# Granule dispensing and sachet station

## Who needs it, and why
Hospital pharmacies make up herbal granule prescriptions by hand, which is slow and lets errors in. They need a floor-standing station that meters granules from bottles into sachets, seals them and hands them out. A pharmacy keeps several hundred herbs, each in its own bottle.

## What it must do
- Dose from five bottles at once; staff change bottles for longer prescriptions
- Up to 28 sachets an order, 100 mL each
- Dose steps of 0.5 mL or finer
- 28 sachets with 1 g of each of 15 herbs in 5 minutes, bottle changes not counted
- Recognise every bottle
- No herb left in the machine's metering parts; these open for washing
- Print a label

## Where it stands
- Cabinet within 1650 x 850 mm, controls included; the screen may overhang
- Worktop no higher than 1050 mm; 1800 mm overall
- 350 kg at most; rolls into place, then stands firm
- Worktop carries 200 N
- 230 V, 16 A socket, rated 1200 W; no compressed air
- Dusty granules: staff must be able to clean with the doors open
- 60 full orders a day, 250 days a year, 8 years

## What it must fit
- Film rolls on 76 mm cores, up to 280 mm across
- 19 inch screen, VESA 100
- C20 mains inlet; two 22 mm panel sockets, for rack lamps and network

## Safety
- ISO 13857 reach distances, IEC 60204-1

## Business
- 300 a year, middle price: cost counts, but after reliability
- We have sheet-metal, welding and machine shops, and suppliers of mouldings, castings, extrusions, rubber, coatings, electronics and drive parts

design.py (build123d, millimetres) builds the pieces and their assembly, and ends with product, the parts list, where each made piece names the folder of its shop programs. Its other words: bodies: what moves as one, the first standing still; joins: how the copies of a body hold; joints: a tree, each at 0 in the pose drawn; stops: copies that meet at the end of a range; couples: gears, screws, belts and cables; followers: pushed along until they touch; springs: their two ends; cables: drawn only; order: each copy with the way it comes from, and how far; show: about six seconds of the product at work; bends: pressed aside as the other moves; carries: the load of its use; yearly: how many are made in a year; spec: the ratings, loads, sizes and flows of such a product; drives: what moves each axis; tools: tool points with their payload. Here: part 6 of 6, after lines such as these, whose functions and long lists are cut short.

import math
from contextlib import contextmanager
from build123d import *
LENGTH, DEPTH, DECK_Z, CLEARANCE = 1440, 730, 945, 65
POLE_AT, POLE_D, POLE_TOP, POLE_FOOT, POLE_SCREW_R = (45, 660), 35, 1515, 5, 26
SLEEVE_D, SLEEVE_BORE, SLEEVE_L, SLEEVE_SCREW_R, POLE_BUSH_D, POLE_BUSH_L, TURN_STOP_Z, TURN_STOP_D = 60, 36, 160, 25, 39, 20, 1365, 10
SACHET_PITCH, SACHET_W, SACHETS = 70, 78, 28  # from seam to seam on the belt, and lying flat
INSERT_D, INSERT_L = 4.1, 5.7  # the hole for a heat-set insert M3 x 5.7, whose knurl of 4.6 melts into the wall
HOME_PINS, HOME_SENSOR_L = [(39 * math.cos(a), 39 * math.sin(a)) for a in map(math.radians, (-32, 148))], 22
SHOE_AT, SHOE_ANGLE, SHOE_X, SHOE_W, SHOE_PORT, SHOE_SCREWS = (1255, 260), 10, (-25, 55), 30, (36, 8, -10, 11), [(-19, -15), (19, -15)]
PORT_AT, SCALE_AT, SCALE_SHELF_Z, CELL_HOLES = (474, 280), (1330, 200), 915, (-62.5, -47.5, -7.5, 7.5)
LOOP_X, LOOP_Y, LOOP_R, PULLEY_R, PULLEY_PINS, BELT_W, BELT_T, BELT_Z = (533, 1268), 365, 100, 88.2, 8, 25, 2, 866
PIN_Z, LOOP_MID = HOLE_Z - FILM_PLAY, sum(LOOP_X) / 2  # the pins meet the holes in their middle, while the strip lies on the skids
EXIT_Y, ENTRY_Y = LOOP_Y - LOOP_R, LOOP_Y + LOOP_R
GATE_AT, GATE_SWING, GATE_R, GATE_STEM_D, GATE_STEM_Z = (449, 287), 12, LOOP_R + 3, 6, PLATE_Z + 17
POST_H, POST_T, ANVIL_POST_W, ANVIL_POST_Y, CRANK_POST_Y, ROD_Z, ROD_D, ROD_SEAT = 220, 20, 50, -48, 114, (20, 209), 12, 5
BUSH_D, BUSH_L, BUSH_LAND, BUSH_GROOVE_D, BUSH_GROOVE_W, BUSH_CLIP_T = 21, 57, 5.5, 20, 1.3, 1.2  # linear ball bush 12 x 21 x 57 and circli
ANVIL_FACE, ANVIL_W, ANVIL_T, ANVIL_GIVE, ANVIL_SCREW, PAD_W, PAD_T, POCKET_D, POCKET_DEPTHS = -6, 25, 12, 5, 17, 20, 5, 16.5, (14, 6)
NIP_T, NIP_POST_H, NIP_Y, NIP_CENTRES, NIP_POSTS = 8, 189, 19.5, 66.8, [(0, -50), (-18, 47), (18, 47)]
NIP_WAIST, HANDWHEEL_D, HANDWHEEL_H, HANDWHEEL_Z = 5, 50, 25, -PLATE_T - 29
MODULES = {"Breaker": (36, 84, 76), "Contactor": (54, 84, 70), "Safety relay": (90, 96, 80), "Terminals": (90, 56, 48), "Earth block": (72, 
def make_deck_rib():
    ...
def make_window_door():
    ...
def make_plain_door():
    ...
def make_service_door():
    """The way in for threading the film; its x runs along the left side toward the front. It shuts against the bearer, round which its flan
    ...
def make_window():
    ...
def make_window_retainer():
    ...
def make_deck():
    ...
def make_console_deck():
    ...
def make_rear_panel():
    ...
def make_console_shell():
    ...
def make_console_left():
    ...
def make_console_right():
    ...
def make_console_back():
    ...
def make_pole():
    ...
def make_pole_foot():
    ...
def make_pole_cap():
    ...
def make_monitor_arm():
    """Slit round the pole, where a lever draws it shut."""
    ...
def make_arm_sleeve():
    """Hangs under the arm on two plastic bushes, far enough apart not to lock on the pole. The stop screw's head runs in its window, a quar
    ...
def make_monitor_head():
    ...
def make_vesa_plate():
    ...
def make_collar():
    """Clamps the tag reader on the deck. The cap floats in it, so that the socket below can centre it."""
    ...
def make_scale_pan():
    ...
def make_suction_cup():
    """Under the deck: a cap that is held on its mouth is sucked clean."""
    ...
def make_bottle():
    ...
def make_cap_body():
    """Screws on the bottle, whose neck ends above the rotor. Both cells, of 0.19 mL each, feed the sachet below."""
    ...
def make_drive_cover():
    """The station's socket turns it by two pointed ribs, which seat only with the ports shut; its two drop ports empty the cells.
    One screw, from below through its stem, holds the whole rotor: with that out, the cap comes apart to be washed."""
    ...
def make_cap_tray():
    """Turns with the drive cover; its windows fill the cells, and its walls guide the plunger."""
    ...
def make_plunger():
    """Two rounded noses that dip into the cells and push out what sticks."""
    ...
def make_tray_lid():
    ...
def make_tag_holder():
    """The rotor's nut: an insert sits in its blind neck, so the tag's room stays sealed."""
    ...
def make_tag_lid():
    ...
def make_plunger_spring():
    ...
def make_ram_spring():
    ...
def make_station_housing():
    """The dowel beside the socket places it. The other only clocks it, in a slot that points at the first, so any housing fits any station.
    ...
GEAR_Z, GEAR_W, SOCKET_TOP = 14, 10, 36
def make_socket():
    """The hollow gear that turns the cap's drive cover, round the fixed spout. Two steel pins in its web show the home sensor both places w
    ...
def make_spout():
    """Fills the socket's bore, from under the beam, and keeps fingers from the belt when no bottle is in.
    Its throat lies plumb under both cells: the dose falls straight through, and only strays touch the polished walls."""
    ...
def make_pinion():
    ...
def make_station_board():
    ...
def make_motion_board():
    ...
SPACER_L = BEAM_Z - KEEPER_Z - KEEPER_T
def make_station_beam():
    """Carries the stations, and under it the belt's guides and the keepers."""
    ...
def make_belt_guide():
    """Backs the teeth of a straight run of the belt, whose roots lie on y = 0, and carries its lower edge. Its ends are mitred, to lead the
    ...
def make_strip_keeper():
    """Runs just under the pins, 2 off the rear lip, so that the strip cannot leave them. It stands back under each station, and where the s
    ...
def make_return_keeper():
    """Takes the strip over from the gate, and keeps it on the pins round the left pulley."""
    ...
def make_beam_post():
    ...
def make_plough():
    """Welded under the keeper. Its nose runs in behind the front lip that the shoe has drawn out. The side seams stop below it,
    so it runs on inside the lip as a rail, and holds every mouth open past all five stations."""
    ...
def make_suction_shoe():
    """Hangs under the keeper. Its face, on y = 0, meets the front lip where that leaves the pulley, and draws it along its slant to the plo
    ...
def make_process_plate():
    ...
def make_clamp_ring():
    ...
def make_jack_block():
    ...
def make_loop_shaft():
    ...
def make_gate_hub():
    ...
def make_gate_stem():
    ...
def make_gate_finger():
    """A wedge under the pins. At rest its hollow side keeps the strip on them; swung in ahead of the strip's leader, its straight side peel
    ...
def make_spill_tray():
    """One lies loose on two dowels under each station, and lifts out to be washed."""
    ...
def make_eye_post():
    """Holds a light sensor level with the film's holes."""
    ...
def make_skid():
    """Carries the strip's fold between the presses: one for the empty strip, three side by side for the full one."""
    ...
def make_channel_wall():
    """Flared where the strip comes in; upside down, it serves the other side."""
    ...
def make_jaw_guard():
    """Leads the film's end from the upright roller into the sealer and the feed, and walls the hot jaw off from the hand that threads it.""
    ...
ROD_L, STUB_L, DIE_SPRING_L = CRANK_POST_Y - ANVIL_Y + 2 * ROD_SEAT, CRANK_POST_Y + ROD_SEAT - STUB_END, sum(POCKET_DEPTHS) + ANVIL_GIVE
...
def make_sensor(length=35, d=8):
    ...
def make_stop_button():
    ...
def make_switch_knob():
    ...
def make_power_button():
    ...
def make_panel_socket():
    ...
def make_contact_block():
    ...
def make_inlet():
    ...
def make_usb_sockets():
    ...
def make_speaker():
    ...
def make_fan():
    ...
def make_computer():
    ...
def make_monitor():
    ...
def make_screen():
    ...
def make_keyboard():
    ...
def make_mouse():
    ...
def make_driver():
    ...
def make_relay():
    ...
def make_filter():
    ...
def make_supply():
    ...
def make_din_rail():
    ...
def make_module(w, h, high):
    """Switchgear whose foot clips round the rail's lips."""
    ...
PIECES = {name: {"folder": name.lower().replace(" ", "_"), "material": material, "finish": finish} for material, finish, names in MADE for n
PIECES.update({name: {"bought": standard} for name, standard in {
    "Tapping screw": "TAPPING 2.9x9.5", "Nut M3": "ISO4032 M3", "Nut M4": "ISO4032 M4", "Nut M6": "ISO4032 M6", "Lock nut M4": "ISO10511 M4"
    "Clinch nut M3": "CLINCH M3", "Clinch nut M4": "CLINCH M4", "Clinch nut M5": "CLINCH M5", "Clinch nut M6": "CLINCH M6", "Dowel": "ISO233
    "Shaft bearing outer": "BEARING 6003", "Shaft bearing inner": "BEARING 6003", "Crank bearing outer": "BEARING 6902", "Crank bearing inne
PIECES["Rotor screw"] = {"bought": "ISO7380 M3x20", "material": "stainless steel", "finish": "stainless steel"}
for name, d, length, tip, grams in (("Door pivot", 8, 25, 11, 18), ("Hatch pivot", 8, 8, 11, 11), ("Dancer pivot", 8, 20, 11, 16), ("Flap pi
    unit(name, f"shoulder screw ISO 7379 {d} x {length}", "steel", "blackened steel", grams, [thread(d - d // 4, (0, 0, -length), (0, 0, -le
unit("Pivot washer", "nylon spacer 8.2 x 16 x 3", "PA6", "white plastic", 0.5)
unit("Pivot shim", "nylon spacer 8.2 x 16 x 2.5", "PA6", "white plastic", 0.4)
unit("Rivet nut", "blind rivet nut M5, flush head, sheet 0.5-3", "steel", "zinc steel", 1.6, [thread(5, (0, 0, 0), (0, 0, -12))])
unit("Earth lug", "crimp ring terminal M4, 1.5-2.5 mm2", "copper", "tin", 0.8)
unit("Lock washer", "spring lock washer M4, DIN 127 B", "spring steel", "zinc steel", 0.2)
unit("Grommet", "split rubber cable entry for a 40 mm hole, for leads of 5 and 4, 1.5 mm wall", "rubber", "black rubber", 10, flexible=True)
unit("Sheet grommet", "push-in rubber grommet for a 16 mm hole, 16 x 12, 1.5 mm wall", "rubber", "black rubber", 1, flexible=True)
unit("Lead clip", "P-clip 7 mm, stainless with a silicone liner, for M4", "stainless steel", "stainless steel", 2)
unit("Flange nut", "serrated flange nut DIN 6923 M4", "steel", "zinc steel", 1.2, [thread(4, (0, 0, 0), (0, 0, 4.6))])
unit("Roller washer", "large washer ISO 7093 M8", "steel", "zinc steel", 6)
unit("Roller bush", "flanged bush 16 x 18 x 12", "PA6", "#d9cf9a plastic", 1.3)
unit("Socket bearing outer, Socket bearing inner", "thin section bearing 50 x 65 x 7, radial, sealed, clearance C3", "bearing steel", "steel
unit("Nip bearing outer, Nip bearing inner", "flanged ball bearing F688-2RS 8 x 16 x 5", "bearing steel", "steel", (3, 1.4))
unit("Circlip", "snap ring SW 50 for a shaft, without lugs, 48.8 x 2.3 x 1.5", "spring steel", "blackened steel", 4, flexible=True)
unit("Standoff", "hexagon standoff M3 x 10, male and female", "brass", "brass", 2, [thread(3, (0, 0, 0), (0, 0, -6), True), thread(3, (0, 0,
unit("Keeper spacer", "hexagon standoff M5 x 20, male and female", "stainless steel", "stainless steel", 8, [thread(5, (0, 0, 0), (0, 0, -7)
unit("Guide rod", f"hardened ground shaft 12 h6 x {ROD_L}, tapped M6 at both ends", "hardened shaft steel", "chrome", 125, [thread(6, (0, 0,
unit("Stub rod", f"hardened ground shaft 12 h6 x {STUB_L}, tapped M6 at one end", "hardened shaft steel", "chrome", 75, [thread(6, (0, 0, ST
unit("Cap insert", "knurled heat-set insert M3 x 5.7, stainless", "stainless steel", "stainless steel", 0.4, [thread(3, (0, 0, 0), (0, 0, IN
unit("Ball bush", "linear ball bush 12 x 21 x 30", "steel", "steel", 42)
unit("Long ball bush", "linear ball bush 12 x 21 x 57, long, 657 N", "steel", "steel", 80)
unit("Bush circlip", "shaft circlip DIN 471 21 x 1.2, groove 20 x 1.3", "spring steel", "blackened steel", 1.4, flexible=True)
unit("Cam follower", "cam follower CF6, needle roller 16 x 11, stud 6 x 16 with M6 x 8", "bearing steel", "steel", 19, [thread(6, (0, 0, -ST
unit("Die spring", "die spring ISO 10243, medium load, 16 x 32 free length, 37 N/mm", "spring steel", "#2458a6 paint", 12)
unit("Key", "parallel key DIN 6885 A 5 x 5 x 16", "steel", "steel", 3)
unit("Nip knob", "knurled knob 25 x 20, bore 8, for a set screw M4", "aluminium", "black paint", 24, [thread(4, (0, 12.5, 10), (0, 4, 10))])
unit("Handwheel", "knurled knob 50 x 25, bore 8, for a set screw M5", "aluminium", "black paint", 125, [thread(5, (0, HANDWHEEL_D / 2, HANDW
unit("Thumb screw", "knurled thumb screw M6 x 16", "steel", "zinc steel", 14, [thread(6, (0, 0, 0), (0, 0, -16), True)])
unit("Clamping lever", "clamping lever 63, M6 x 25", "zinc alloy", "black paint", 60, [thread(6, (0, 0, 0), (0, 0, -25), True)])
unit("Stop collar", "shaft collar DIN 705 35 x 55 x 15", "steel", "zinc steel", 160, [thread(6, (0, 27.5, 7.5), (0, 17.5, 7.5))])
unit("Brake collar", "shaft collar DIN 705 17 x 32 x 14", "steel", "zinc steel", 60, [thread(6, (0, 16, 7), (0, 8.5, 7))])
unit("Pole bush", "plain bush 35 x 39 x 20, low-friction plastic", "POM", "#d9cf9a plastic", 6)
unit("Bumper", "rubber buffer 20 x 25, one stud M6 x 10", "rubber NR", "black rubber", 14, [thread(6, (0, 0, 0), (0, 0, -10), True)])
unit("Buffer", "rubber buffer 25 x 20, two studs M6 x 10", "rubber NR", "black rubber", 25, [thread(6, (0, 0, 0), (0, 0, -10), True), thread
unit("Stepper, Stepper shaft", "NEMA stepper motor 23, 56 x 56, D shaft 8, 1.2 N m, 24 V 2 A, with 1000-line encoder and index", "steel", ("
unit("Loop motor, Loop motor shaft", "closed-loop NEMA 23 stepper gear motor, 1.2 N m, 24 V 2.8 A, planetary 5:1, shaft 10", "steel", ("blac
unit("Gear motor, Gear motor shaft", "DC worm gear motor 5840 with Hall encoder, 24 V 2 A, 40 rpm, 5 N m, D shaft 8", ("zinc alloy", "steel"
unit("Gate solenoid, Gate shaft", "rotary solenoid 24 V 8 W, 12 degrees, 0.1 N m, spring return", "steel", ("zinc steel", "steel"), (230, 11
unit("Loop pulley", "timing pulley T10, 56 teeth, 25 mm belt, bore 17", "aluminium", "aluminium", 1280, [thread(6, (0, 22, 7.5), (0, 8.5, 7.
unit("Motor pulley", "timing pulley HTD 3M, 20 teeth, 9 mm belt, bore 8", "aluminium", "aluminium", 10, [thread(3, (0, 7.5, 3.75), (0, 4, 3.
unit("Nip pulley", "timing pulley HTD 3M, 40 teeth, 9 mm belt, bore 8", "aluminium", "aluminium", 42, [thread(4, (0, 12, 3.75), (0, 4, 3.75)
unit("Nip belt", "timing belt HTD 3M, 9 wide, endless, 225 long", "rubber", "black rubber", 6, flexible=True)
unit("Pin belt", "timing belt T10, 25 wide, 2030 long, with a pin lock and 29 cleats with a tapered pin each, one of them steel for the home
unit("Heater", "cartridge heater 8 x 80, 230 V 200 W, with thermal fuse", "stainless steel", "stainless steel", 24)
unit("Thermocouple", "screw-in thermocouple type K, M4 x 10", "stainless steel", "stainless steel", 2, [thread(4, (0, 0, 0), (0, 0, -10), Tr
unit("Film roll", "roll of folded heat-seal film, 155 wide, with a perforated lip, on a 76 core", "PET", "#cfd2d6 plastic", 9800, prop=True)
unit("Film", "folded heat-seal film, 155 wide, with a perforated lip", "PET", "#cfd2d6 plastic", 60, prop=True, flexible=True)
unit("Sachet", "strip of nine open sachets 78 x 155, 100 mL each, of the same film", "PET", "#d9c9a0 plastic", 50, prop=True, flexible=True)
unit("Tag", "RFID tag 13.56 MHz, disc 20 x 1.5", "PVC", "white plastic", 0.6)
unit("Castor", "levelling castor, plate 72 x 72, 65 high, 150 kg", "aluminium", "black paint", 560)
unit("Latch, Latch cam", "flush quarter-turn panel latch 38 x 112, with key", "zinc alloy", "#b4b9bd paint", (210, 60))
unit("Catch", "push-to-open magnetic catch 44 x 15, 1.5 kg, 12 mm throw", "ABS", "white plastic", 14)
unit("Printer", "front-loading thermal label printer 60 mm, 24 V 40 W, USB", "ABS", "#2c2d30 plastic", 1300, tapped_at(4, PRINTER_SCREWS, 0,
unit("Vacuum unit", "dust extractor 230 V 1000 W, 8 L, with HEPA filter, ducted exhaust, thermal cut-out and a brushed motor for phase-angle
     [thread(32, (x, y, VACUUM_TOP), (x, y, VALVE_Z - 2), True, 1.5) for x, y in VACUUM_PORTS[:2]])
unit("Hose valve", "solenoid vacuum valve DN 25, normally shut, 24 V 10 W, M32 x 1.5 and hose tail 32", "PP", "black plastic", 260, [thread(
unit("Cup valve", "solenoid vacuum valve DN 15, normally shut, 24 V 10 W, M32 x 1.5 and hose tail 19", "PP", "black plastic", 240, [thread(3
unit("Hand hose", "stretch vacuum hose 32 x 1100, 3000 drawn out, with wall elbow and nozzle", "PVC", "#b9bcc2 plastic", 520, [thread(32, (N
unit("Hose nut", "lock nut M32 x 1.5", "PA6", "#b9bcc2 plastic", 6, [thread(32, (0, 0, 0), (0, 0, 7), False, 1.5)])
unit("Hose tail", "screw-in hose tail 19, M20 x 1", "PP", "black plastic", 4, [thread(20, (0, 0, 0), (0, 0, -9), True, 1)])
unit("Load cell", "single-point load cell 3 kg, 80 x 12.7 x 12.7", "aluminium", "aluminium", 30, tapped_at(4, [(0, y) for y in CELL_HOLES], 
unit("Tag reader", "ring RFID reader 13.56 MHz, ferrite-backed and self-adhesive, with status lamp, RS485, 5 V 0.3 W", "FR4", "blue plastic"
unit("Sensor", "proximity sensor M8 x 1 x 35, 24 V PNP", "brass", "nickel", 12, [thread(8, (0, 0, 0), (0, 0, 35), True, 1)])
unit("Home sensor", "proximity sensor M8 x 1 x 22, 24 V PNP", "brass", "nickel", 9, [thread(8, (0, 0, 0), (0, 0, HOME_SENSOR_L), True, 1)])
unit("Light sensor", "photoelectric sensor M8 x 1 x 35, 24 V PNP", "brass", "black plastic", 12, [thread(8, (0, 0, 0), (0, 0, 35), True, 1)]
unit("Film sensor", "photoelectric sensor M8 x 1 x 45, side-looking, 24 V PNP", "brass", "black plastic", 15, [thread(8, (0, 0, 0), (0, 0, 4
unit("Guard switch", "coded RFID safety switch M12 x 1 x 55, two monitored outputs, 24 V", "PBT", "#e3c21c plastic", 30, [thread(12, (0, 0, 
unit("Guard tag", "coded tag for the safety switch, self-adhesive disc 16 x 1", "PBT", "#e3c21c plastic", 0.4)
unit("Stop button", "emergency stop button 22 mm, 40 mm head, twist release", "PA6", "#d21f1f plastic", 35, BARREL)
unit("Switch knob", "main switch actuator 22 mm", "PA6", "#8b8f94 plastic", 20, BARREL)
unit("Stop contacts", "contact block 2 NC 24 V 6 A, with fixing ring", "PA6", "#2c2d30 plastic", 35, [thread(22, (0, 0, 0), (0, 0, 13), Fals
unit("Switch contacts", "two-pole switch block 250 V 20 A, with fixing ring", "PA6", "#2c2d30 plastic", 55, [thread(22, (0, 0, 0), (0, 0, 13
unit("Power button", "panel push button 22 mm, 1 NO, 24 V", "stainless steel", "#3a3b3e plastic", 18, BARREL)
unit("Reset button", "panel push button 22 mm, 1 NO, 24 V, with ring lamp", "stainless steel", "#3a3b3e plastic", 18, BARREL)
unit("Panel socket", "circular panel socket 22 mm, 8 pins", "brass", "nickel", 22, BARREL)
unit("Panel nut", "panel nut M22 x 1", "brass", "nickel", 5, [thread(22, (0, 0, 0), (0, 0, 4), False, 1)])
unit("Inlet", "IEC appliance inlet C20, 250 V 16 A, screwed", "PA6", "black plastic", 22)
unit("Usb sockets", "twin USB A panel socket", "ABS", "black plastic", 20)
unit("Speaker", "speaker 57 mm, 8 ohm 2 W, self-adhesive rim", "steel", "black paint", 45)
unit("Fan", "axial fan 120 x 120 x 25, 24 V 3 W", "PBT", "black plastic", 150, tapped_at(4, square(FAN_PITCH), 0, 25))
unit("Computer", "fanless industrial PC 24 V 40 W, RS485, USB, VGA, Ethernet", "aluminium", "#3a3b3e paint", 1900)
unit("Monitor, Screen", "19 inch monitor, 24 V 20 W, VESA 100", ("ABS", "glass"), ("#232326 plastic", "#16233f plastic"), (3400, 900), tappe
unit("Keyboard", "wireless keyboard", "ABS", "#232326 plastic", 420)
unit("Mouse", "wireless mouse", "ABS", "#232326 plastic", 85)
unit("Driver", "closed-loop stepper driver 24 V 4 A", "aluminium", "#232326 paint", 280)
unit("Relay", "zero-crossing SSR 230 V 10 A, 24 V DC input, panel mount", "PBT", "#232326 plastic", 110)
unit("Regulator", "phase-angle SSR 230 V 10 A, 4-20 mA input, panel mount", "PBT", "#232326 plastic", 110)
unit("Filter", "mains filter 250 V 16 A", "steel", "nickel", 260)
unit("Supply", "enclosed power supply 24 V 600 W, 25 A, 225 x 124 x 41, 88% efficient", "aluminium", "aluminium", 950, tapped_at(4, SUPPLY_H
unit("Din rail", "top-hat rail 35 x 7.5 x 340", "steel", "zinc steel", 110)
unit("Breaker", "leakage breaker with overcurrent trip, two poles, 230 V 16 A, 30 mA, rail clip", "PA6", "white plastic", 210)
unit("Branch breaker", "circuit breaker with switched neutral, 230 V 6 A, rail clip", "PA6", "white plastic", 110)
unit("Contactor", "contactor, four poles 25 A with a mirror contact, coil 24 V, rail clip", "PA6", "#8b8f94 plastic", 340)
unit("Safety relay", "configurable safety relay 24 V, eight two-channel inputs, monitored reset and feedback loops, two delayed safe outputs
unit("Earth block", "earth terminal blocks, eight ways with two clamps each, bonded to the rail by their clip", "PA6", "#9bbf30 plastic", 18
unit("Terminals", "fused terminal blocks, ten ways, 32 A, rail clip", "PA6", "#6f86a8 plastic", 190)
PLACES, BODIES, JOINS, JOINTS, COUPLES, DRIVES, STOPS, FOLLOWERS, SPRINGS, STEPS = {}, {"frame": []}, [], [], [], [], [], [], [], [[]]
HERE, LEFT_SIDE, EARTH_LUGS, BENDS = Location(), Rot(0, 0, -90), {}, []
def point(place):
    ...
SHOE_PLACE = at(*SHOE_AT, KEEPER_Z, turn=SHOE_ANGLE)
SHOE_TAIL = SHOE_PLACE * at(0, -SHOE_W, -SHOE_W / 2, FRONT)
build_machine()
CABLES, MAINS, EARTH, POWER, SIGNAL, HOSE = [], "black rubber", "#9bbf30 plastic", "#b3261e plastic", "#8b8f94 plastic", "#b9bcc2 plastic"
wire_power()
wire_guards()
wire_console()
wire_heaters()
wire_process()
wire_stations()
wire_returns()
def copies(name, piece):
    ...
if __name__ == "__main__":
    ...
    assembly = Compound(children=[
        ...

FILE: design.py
        *copies("Sensor post", make_sensor_post()),  # Sensor post
        *copies("Film sensor", make_sensor(45)),  # Film sensor
        *copies("Buffer", make_buffer()),  # Buffer
        *copies("Vacuum unit", make_vacuum_unit()),  # Vacuum unit
        *copies("Hose valve", make_hose_valve(32, 25)),  # Hose valve
        *copies("Cup valve", make_hose_valve(19, 15)),  # Cup valve
        *copies("Hand hose", make_hand_hose()),  # Hand hose
        *copies("Hose nut", make_nut(32, 41, 7)),  # Hose nut
        *copies("Inlet", make_inlet()),  # Inlet
        *copies("Switch knob", make_switch_knob()),  # Switch knob
        *copies("Switch contacts", make_contact_block()),  # Switch contacts
        *copies("Panel socket", make_panel_socket()),  # Panel socket
        *copies("Panel nut", make_nut(22, 25, 4)),  # Panel nut
        *copies("Fan", make_fan()),  # Fan
        *copies("Electrical plate", make_electrical_plate()),  # Electrical plate
        *copies("Driver", make_driver()),  # Driver
        *copies("Relay", make_relay()),  # Relay
        *copies("Regulator", make_relay()),  # Regulator
        *copies("Filter", make_filter()),  # Filter
        *copies("Supply", make_supply()),  # Supply
        *copies("Din rail", make_din_rail()),  # Din rail
        *copies("Branch breaker", make_module(*MODULES["Branch breaker"])),  # Branch breaker
        *copies("Contactor", make_module(*MODULES["Contactor"])),  # Contactor
        *copies("Earth block", make_module(*MODULES["Earth block"])),  # Earth block
        *copies("Terminals", make_module(*MODULES["Terminals"])),  # Terminals
        *copies("Safety relay", make_module(*MODULES["Safety relay"])),  # Safety relay
        *copies("Breaker", make_module(*MODULES["Breaker"])),  # Breaker
        *copies("Lock washer", make_ring(4.1, 7.6, 0.9)),  # Lock washer
        *copies("Standoff", make_standoff()),  # Standoff
        *copies("Motion board", make_motion_board()),  # Motion board
        *copies("Process plate", make_process_plate()),  # Process plate
        *copies("Skid", make_skid()),  # Skid
        *copies("Channel wall", make_channel_wall()),  # Channel wall
        *copies("Jaw guard", make_jaw_guard()),  # Jaw guard
        *copies("Lock nut M4", make_nut(4, 7, 5)),  # Lock nut M4
        *copies("Dowel", make_pin(4, 16)),  # Dowel
        *copies("Crank post", make_crank_post()),  # Crank post
        *copies("Sensor", make_sensor()),  # Sensor
        *copies("Guide rod", make_guide_rod()),  # Guide rod
        *copies("Stub rod", make_stub_rod()),  # Stub rod
        *copies("Ram", make_ram()),  # Ram
        *copies("Long ball bush", make_long_ball_bush()),  # Long ball bush
        *copies("Ball bush", make_ring(ROD_D, BUSH_D, 30)),  # Ball bush
        *copies("Bush circlip", make_bush_circlip()),  # Bush circlip
        *copies("Insulator", make_insulator()),  # Insulator
        *copies("Jaw", make_jaw()),  # Jaw
        *copies("Heater", make_pin(7.96, 80)),  # Heater
        *copies("Thermocouple", make_thermocouple()),  # Thermocouple
        *copies("Lead clip", make_lead_clip()),  # Lead clip
        *copies("Cheek", make_cheek()),  # Cheek
        *copies("Crank bearing outer", make_ring(19.2, 28, CRANK_BEARING_W)),  # Crank bearing outer
        *copies("Crank bearing inner", make_ring(15, 19.2, CRANK_BEARING_W)),  # Crank bearing inner
        *copies("Gear motor", make_gear_motor()),  # Gear motor
        *copies("Gear motor shaft", make_gear_motor_shaft()),  # Gear motor shaft
        *copies("Crank", make_crank()),  # Crank
        *copies("Cam follower", make_cam_follower()),  # Cam follower
        *copies("Ram spring", make_ram_spring()),  # Ram spring
        *copies("Anvil post", make_anvil_post()),  # Anvil post
        *copies("Die spring", make_ring(8, 16, DIE_SPRING_L)),  # Die spring
        *copies("Anvil", make_anvil()),  # Anvil
        *copies("Anvil guide", make_shoulder_screw(6, POST_T + ANVIL_GIVE)),  # Anvil guide
        *copies("Anvil pad", make_anvil_pad()),  # Anvil pad
        *copies("Blade holder", make_blade_holder()),  # Blade holder
        *copies("Blade", make_blade()),  # Blade
        *copies("Blade clamp", make_blade_clamp()),  # Blade clamp
        *copies("Blade pad", make_blade_pad()),  # Blade pad
        *copies("Knife anvil", make_knife_anvil()),  # Knife anvil
        *copies("Nip plate", make_nip_plate()),  # Nip plate
        *copies("Nip post", make_nip_post()),  # Nip post
        *copies("Nip bearing outer", make_flanged(10.7, 16, 5, 18, 1.1)),  # Nip bearing outer
        *copies("Nip bearing inner", make_ring(8, 10.6, 5)),  # Nip bearing inner
        *copies("Drive shaft", make_drive_shaft()),  # Drive shaft
        *copies("Handwheel shaft", make_handwheel_shaft()),  # Handwheel shaft
        *copies("Nip wheel", make_nip_wheel()),  # Nip wheel
        *copies("Tyre", make_tyre()),  # Tyre
        *copies("Stepper", make_stepper()),  # Stepper
        *copies("Stepper shaft", make_stepper_shaft()),  # Stepper shaft
        *copies("Motor pulley", make_motor_pulley()),  # Motor pulley
        *copies("Nip pulley", make_nip_pulley()),  # Nip pulley
        *copies("Nip knob", make_shaft_collar(8, 25, 20, 4)),  # Nip knob
        *copies("Handwheel", make_shaft_collar(8, HANDWHEEL_D, HANDWHEEL_H, 5)),  # Handwheel
        *copies("Nip belt", make_nip_belt()),  # Nip belt
        *copies("Eye post", make_eye_post()),  # Eye post
        *copies("Spill tray", make_spill_tray()),  # Spill tray
        *copies("Gate solenoid", make_gate_solenoid()),  # Gate solenoid
        *copies("Gate shaft", make_gate_shaft()),  # Gate shaft
        *copies("Gate hub", make_gate_hub()),  # Gate hub
        *copies("Gate stem", make_gate_stem()),  # Gate stem
        *copies("Gate finger", make_gate_finger()),  # Gate finger
        *copies("Clamp ring", make_clamp_ring()),  # Clamp ring
        *copies("Loop shaft", make_loop_shaft()),  # Loop shaft
        *copies("Loop pulley", make_loop_pulley()),  # Loop pulley
        *copies("Loop motor", make_loop_motor()),  # Loop motor
        *copies("Loop motor shaft", make_loop_motor_shaft()),  # Loop motor shaft
        *copies("Jack block", make_jack_block()),  # Jack block
        *copies("Beam post", make_beam_post()),  # Beam post
        *copies("Station beam", make_station_beam()),  # Station beam
        *copies("Spout", make_spout()),  # Spout
        *copies("Belt guide", make_belt_guide()),  # Belt guide
        *copies("Keeper spacer", make_standoff(5, 8, SPACER_L, 7)),  # Keeper spacer
        *copies("Strip keeper", make_strip_keeper()),  # Strip keeper
        *copies("Plough", make_plough()),  # Plough
        *copies("Suction shoe", make_suction_shoe()),  # Suction shoe
        *copies("Hose tail", make_hose_tail()),  # Hose tail
        *copies("Return keeper", make_return_keeper()),  # Return keeper
        *copies("Station board", make_station_board()),  # Station board
        *copies("Station housing", make_station_housing()),  # Station housing
        *copies("Socket bearing outer", make_ring(55.3, 65, 7)),  # Socket bearing outer
        *copies("Socket bearing inner", make_ring(50, 55.2, 7)),  # Socket bearing inner
        *copies("Socket", make_socket()),  # Socket
        *copies("Circlip", make_circlip()),  # Circlip
        *copies("Home pin", make_pin(4, GEAR_W)),  # Home pin
        *copies("Home sensor", make_sensor(HOME_SENSOR_L)),  # Home sensor
        *copies("Pinion", make_pinion()),  # Pinion
        *copies("Pin belt", make_pin_belt()),  # Pin belt
        *copies("Service door", make_service_door()),  # Service door
        *copies("Latch", make_latch()),  # Latch
        *copies("Latch cam", make_latch_cam()),  # Latch cam
        *copies("Nut M4", make_nut(4, 7, 3.2)),  # Nut M4
        *copies("Turn bar", make_turn_bar()),  # Turn bar
        *copies("Film", make_film()),  # Film
        *copies("Sachet", make_sachet()),  # Sachet
        *copies("Load cell", make_load_cell()),  # Load cell
        *copies("Window door", make_window_door()),  # Window door
        *copies("Window", make_window()),  # Window
        *copies("Window retainer", make_window_retainer()),  # Window retainer
        *copies("Door pivot", make_shoulder_screw(8, 25)),  # Door pivot
        *copies("Plain door", make_plain_door()),  # Plain door
        *copies("Deck", make_deck()),  # Deck
        *copies("Deck rib", make_deck_rib()),  # Deck rib
        *copies("Tag reader", make_tag_reader()),  # Tag reader
        *copies("Collar", make_collar()),  # Collar
        *copies("Tapping screw", make_tapping_screw()),  # Tapping screw
        *copies("Suction cup", make_suction_cup()),  # Suction cup
        *copies("Scale pan", make_scale_pan()),  # Scale pan
        *copies("Console deck", make_console_deck()),  # Console deck
        *copies("Clinch nut M5", make_clinch_nut(5)),  # Clinch nut M5
        *copies("Pole foot", make_pole_foot()),  # Pole foot
        *copies("Pole", make_pole()),  # Pole
        *copies("Computer", make_computer()),  # Computer
        *copies("Console shell", make_console_shell()),  # Console shell
        *copies("Console left", make_console_left()),  # Console left
        *copies("Console right", make_console_right()),  # Console right
        *copies("Clinch nut M4", make_clinch_nut(4)),  # Clinch nut M4
        *copies("Stop button", make_stop_button()),  # Stop button
        *copies("Stop contacts", make_contact_block()),  # Stop contacts
        *copies("Power button", make_power_button()),  # Power button
        *copies("Reset button", make_power_button()),  # Reset button
        *copies("Speaker", make_speaker()),  # Speaker
        *copies("Stud M3", make_stud(3, 10)),  # Stud M3
        *copies("Usb sockets", make_usb_sockets()),  # Usb sockets
        *copies("Nut M3", make_nut(3, 5.5, 2.4)),  # Nut M3
        *copies("Grommet", make_grommet()),  # Grommet
        *copies("Console back", make_console_back()),  # Console back
        *copies("Stop collar", make_shaft_collar(POLE_D, 55, 15)),  # Stop collar
        *copies("Monitor head", make_monitor_head()),  # Monitor head
        *copies("Vesa plate", make_vesa_plate()),  # Vesa plate
        *copies("Monitor", make_monitor()),  # Monitor
        *copies("Screen", make_screen()),  # Screen
        *copies("Monitor arm", make_monitor_arm()),  # Monitor arm
        *copies("Arm sleeve", make_arm_sleeve()),  # Arm sleeve
        *copies("Pole bush", make_ring(POLE_D + 0.2, POLE_BUSH_D, POLE_BUSH_L)),  # Pole bush
        *copies("Clamping lever", make_clamping_lever()),  # Clamping lever
        *copies("Pole cap", make_pole_cap()),  # Pole cap
        *copies("Rear panel", make_rear_panel()),  # Rear panel
        *copies("Keyboard", make_keyboard()),  # Keyboard
        *copies("Mouse", make_mouse()),  # Mouse
        *copies("Cap body", make_cap_body()),  # Cap body
        *copies("Drive cover", make_drive_cover()),  # Drive cover
        *copies("Cap tray", make_cap_tray()),  # Cap tray
        *copies("Plunger", make_plunger()),  # Plunger
        *copies("Plunger spring", make_plunger_spring()),  # Plunger spring
        *copies("Tray lid", make_tray_lid()),  # Tray lid
        *copies("Tag holder", make_tag_holder()),  # Tag holder
        *copies("Cap insert", make_ring(3, INSERT_D, INSERT_L)),  # Cap insert
        *copies("Tag", make_disc(20, 1.5)),  # Tag
        *copies("Tag lid", make_tag_lid()),  # Tag lid
        *copies("Rotor screw", make_screw("Button screw", 3, 20)),  # Rotor screw
        *copies("Bottle", make_bottle()),  # Bottle
        *copies("Button screw M3x6", make_screw("Button screw", 3, 6)),  # Button screw M3x6
        *copies("Button screw M3x8", make_screw("Button screw", 3, 8)),  # Button screw M3x8
        *copies("Button screw M3x12", make_screw("Button screw", 3, 12)),  # Button screw M3x12
        *copies("Button screw M4x6", make_screw("Button screw", 4, 6)),  # Button screw M4x6
        *copies("Button screw M4x8", make_screw("Button screw", 4, 8)),  # Button screw M4x8
        *copies("Button screw M4x10", make_screw("Button screw", 4, 10)),  # Button screw M4x10
        *copies("Button screw M4x12", make_screw("Button screw", 4, 12)),  # Button screw M4x12
        *copies("Button screw M4x16", make_screw("Button screw", 4, 16)),  # Button screw M4x16
        *copies("Button screw M4x25", make_screw("Button screw", 4, 25)),  # Button screw M4x25
        *copies("Button screw M5x10", make_screw("Button screw", 5, 10)),  # Button screw M5x10
        *copies("Button screw M5x16", make_screw("Button screw", 5, 16)),  # Button screw M5x16
        *copies("Button screw M8x12", make_screw("Button screw", 8, 12)),  # Button screw M8x12
        *copies("Button screw M8x20", make_screw("Button screw", 8, 20)),  # Button screw M8x20
        *copies("Cap screw M3x6", make_screw("Cap screw", 3, 6)),  # Cap screw M3x6
        *copies("Cap screw M4x8", make_screw("Cap screw", 4, 8)),  # Cap screw M4x8
        *copies("Cap screw M4x12", make_screw("Cap screw", 4, 12)),  # Cap screw M4x12
        *copies("Cap screw M4x16", make_screw("Cap screw", 4, 16)),  # Cap screw M4x16
        *copies("Cap screw M4x20", make_screw("Cap screw", 4, 20)),  # Cap screw M4x20
        *copies("Cap screw M4x30", make_screw("Cap screw", 4, 30)),  # Cap screw M4x30
        *copies("Cap screw M4x40", make_screw("Cap screw", 4, 40)),  # Cap screw M4x40
        *copies("Cap screw M5x10", make_screw("Cap screw", 5, 10)),  # Cap screw M5x10
        *copies("Cap screw M5x12", make_screw("Cap screw", 5, 12)),  # Cap screw M5x12
        *copies("Cap screw M5x16", make_screw("Cap screw", 5, 16)),  # Cap screw M5x16
        *copies("Cap screw M5x20", make_screw("Cap screw", 5, 20)),  # Cap screw M5x20
        *copies("Cap screw M5x25", make_screw("Cap screw", 5, 25)),  # Cap screw M5x25
        *copies("Cap screw M5x30", make_screw("Cap screw", 5, 30)),  # Cap screw M5x30
        *copies("Cap screw M5x35", make_screw("Cap screw", 5, 35)),  # Cap screw M5x35
        *copies("Cap screw M5x40", make_screw("Cap screw", 5, 40)),  # Cap screw M5x40
        *copies("Cap screw M6x8", make_screw("Cap screw", 6, 8)),  # Cap screw M6x8
        *copies("Cap screw M6x16", make_screw("Cap screw", 6, 16)),  # Cap screw M6x16
        *copies("Cap screw M6x20", make_screw("Cap screw", 6, 20)),  # Cap screw M6x20
        *copies("Cap screw M6x25", make_screw("Cap screw", 6, 25)),  # Cap screw M6x25
        *copies("Cap screw M8x20", make_screw("Cap screw", 8, 20)),  # Cap screw M8x20
        *copies("Cap screw M8x25", make_screw("Cap screw", 8, 25)),  # Cap screw M8x25
        *copies("Cap screw M8x35", make_screw("Cap screw", 8, 35)),  # Cap screw M8x35
        *copies("Countersunk screw M4x12", make_screw("Countersunk screw", 4, 12)),  # Countersunk screw M4x12
        *copies("Countersunk screw M4x35", make_screw("Countersunk screw", 4, 35)),  # Countersunk screw M4x35
        *copies("Countersunk screw M5x16", make_screw("Countersunk screw", 5, 16)),  # Countersunk screw M5x16
        *copies("Countersunk screw M5x30", make_screw("Countersunk screw", 5, 30)),  # Countersunk screw M5x30
        *copies("Set screw M3x4", make_screw("Set screw", 3, 4)),  # Set screw M3x4
        *copies("Set screw M4x5", make_screw("Set screw", 4, 5)),  # Set screw M4x5
        *copies("Set screw M4x6", make_screw("Set screw", 4, 6)),  # Set screw M4x6
        *copies("Set screw M4x8", make_screw("Set screw", 4, 8)),  # Set screw M4x8
        *copies("Set screw M5x6", make_screw("Set screw", 5, 6)),  # Set screw M5x6
        *copies("Set screw M5x16", make_screw("Set screw", 5, 16)),  # Set screw M5x16
        *copies("Set screw M6x8", make_screw("Set screw", 6, 8)),  # Set screw M6x8
        *copies("Set screw M6x10", make_screw("Set screw", 6, 10)),  # Set screw M6x10
        *copies("Set screw M6x12", make_screw("Set screw", 6, 12)),  # Set screw M6x12
        *copies("Set screw M6x25", make_screw("Set screw", 6, 25)),  # Set screw M6x25
        *copies("Set screw M6x45", make_screw("Set screw", 6, 45)),  # Set screw M6x45
    ])

DOSING, NIP_STEP = [f"dosing {k}" for k in range(1, 6)], round(math.degrees(SACHET_W / NIP_Y))

product = {
    "name": "Granule dispensing and sachet sealing station",
    "yearly": 300,
    "pieces": PIECES,
    "bodies": BODIES,
    "joins": JOINS,
    "joints": JOINTS,
    "stops": STOPS,
    "couples": COUPLES,
    "followers": FOLLOWERS,
    "springs": SPRINGS,
    "bends": BENDS,
    "drives": DRIVES,
    "tools": [{"on": "Loop pulley-2", "at": [LOOP_X[1], EXIT_Y, PIN_Z], "payload_kg": 1.7}],
    "cables": CABLES,
    "order": STEPS[0],
    "show": [
        {"move": {"window door latch": 90, "plain door latch": 90, "monitor.turn": 25, "monitor.slide": 60}, "seconds": 0.5},
        {"move": {"window door": 105, "plain door": 105}, "seconds": 0.9},
        {"move": {"side sealer": 360}, "seconds": 1.5},
        {"move": {"feed": NIP_STEP, "transport": 45, "reel": 32, "dancer": -4}, "seconds": 0.6},
        {"move": {"web knife": 360, "dancer": 0, **{name: 360 for name in DOSING}}, "seconds": 1.5, "steady": True},
        {"move": {"gate": GATE_SWING, "transport": 90, "take-off": NIP_STEP, "outfeed": -NIP_STEP}, "seconds": 0.6},
        {"move": {"top sealer": 360, "cutter": 360, "flap": 80}, "seconds": 1.5},
    ],
    "carries": [{"on": ["Deck-1"], "newtons": 200}],
    "spec": {"grams": 300000, "volts": 230, "watts": 1200, "hot": {"Heater-1": 160, "Heater-2": 160}, "mates": [["Vesa plate-1", "VESA 100"]],
             "flows": [{"of": "air", "bar": 0.2, "in": [*PORT_AT, DECK_Z - 4], "out": [PORT_AT[0], PORT_AT[1] - 55, DECK_Z - 26], "bore": 14},  # suction, not pressure
                       {"of": "air", "bar": 0.2, "in": point(SHOE_PLACE * Pos(0, -3, SHOE_PORT[2])), "out": point(SHOE_TAIL * Pos(0, 0, 19)), "bore": 7}]},
}
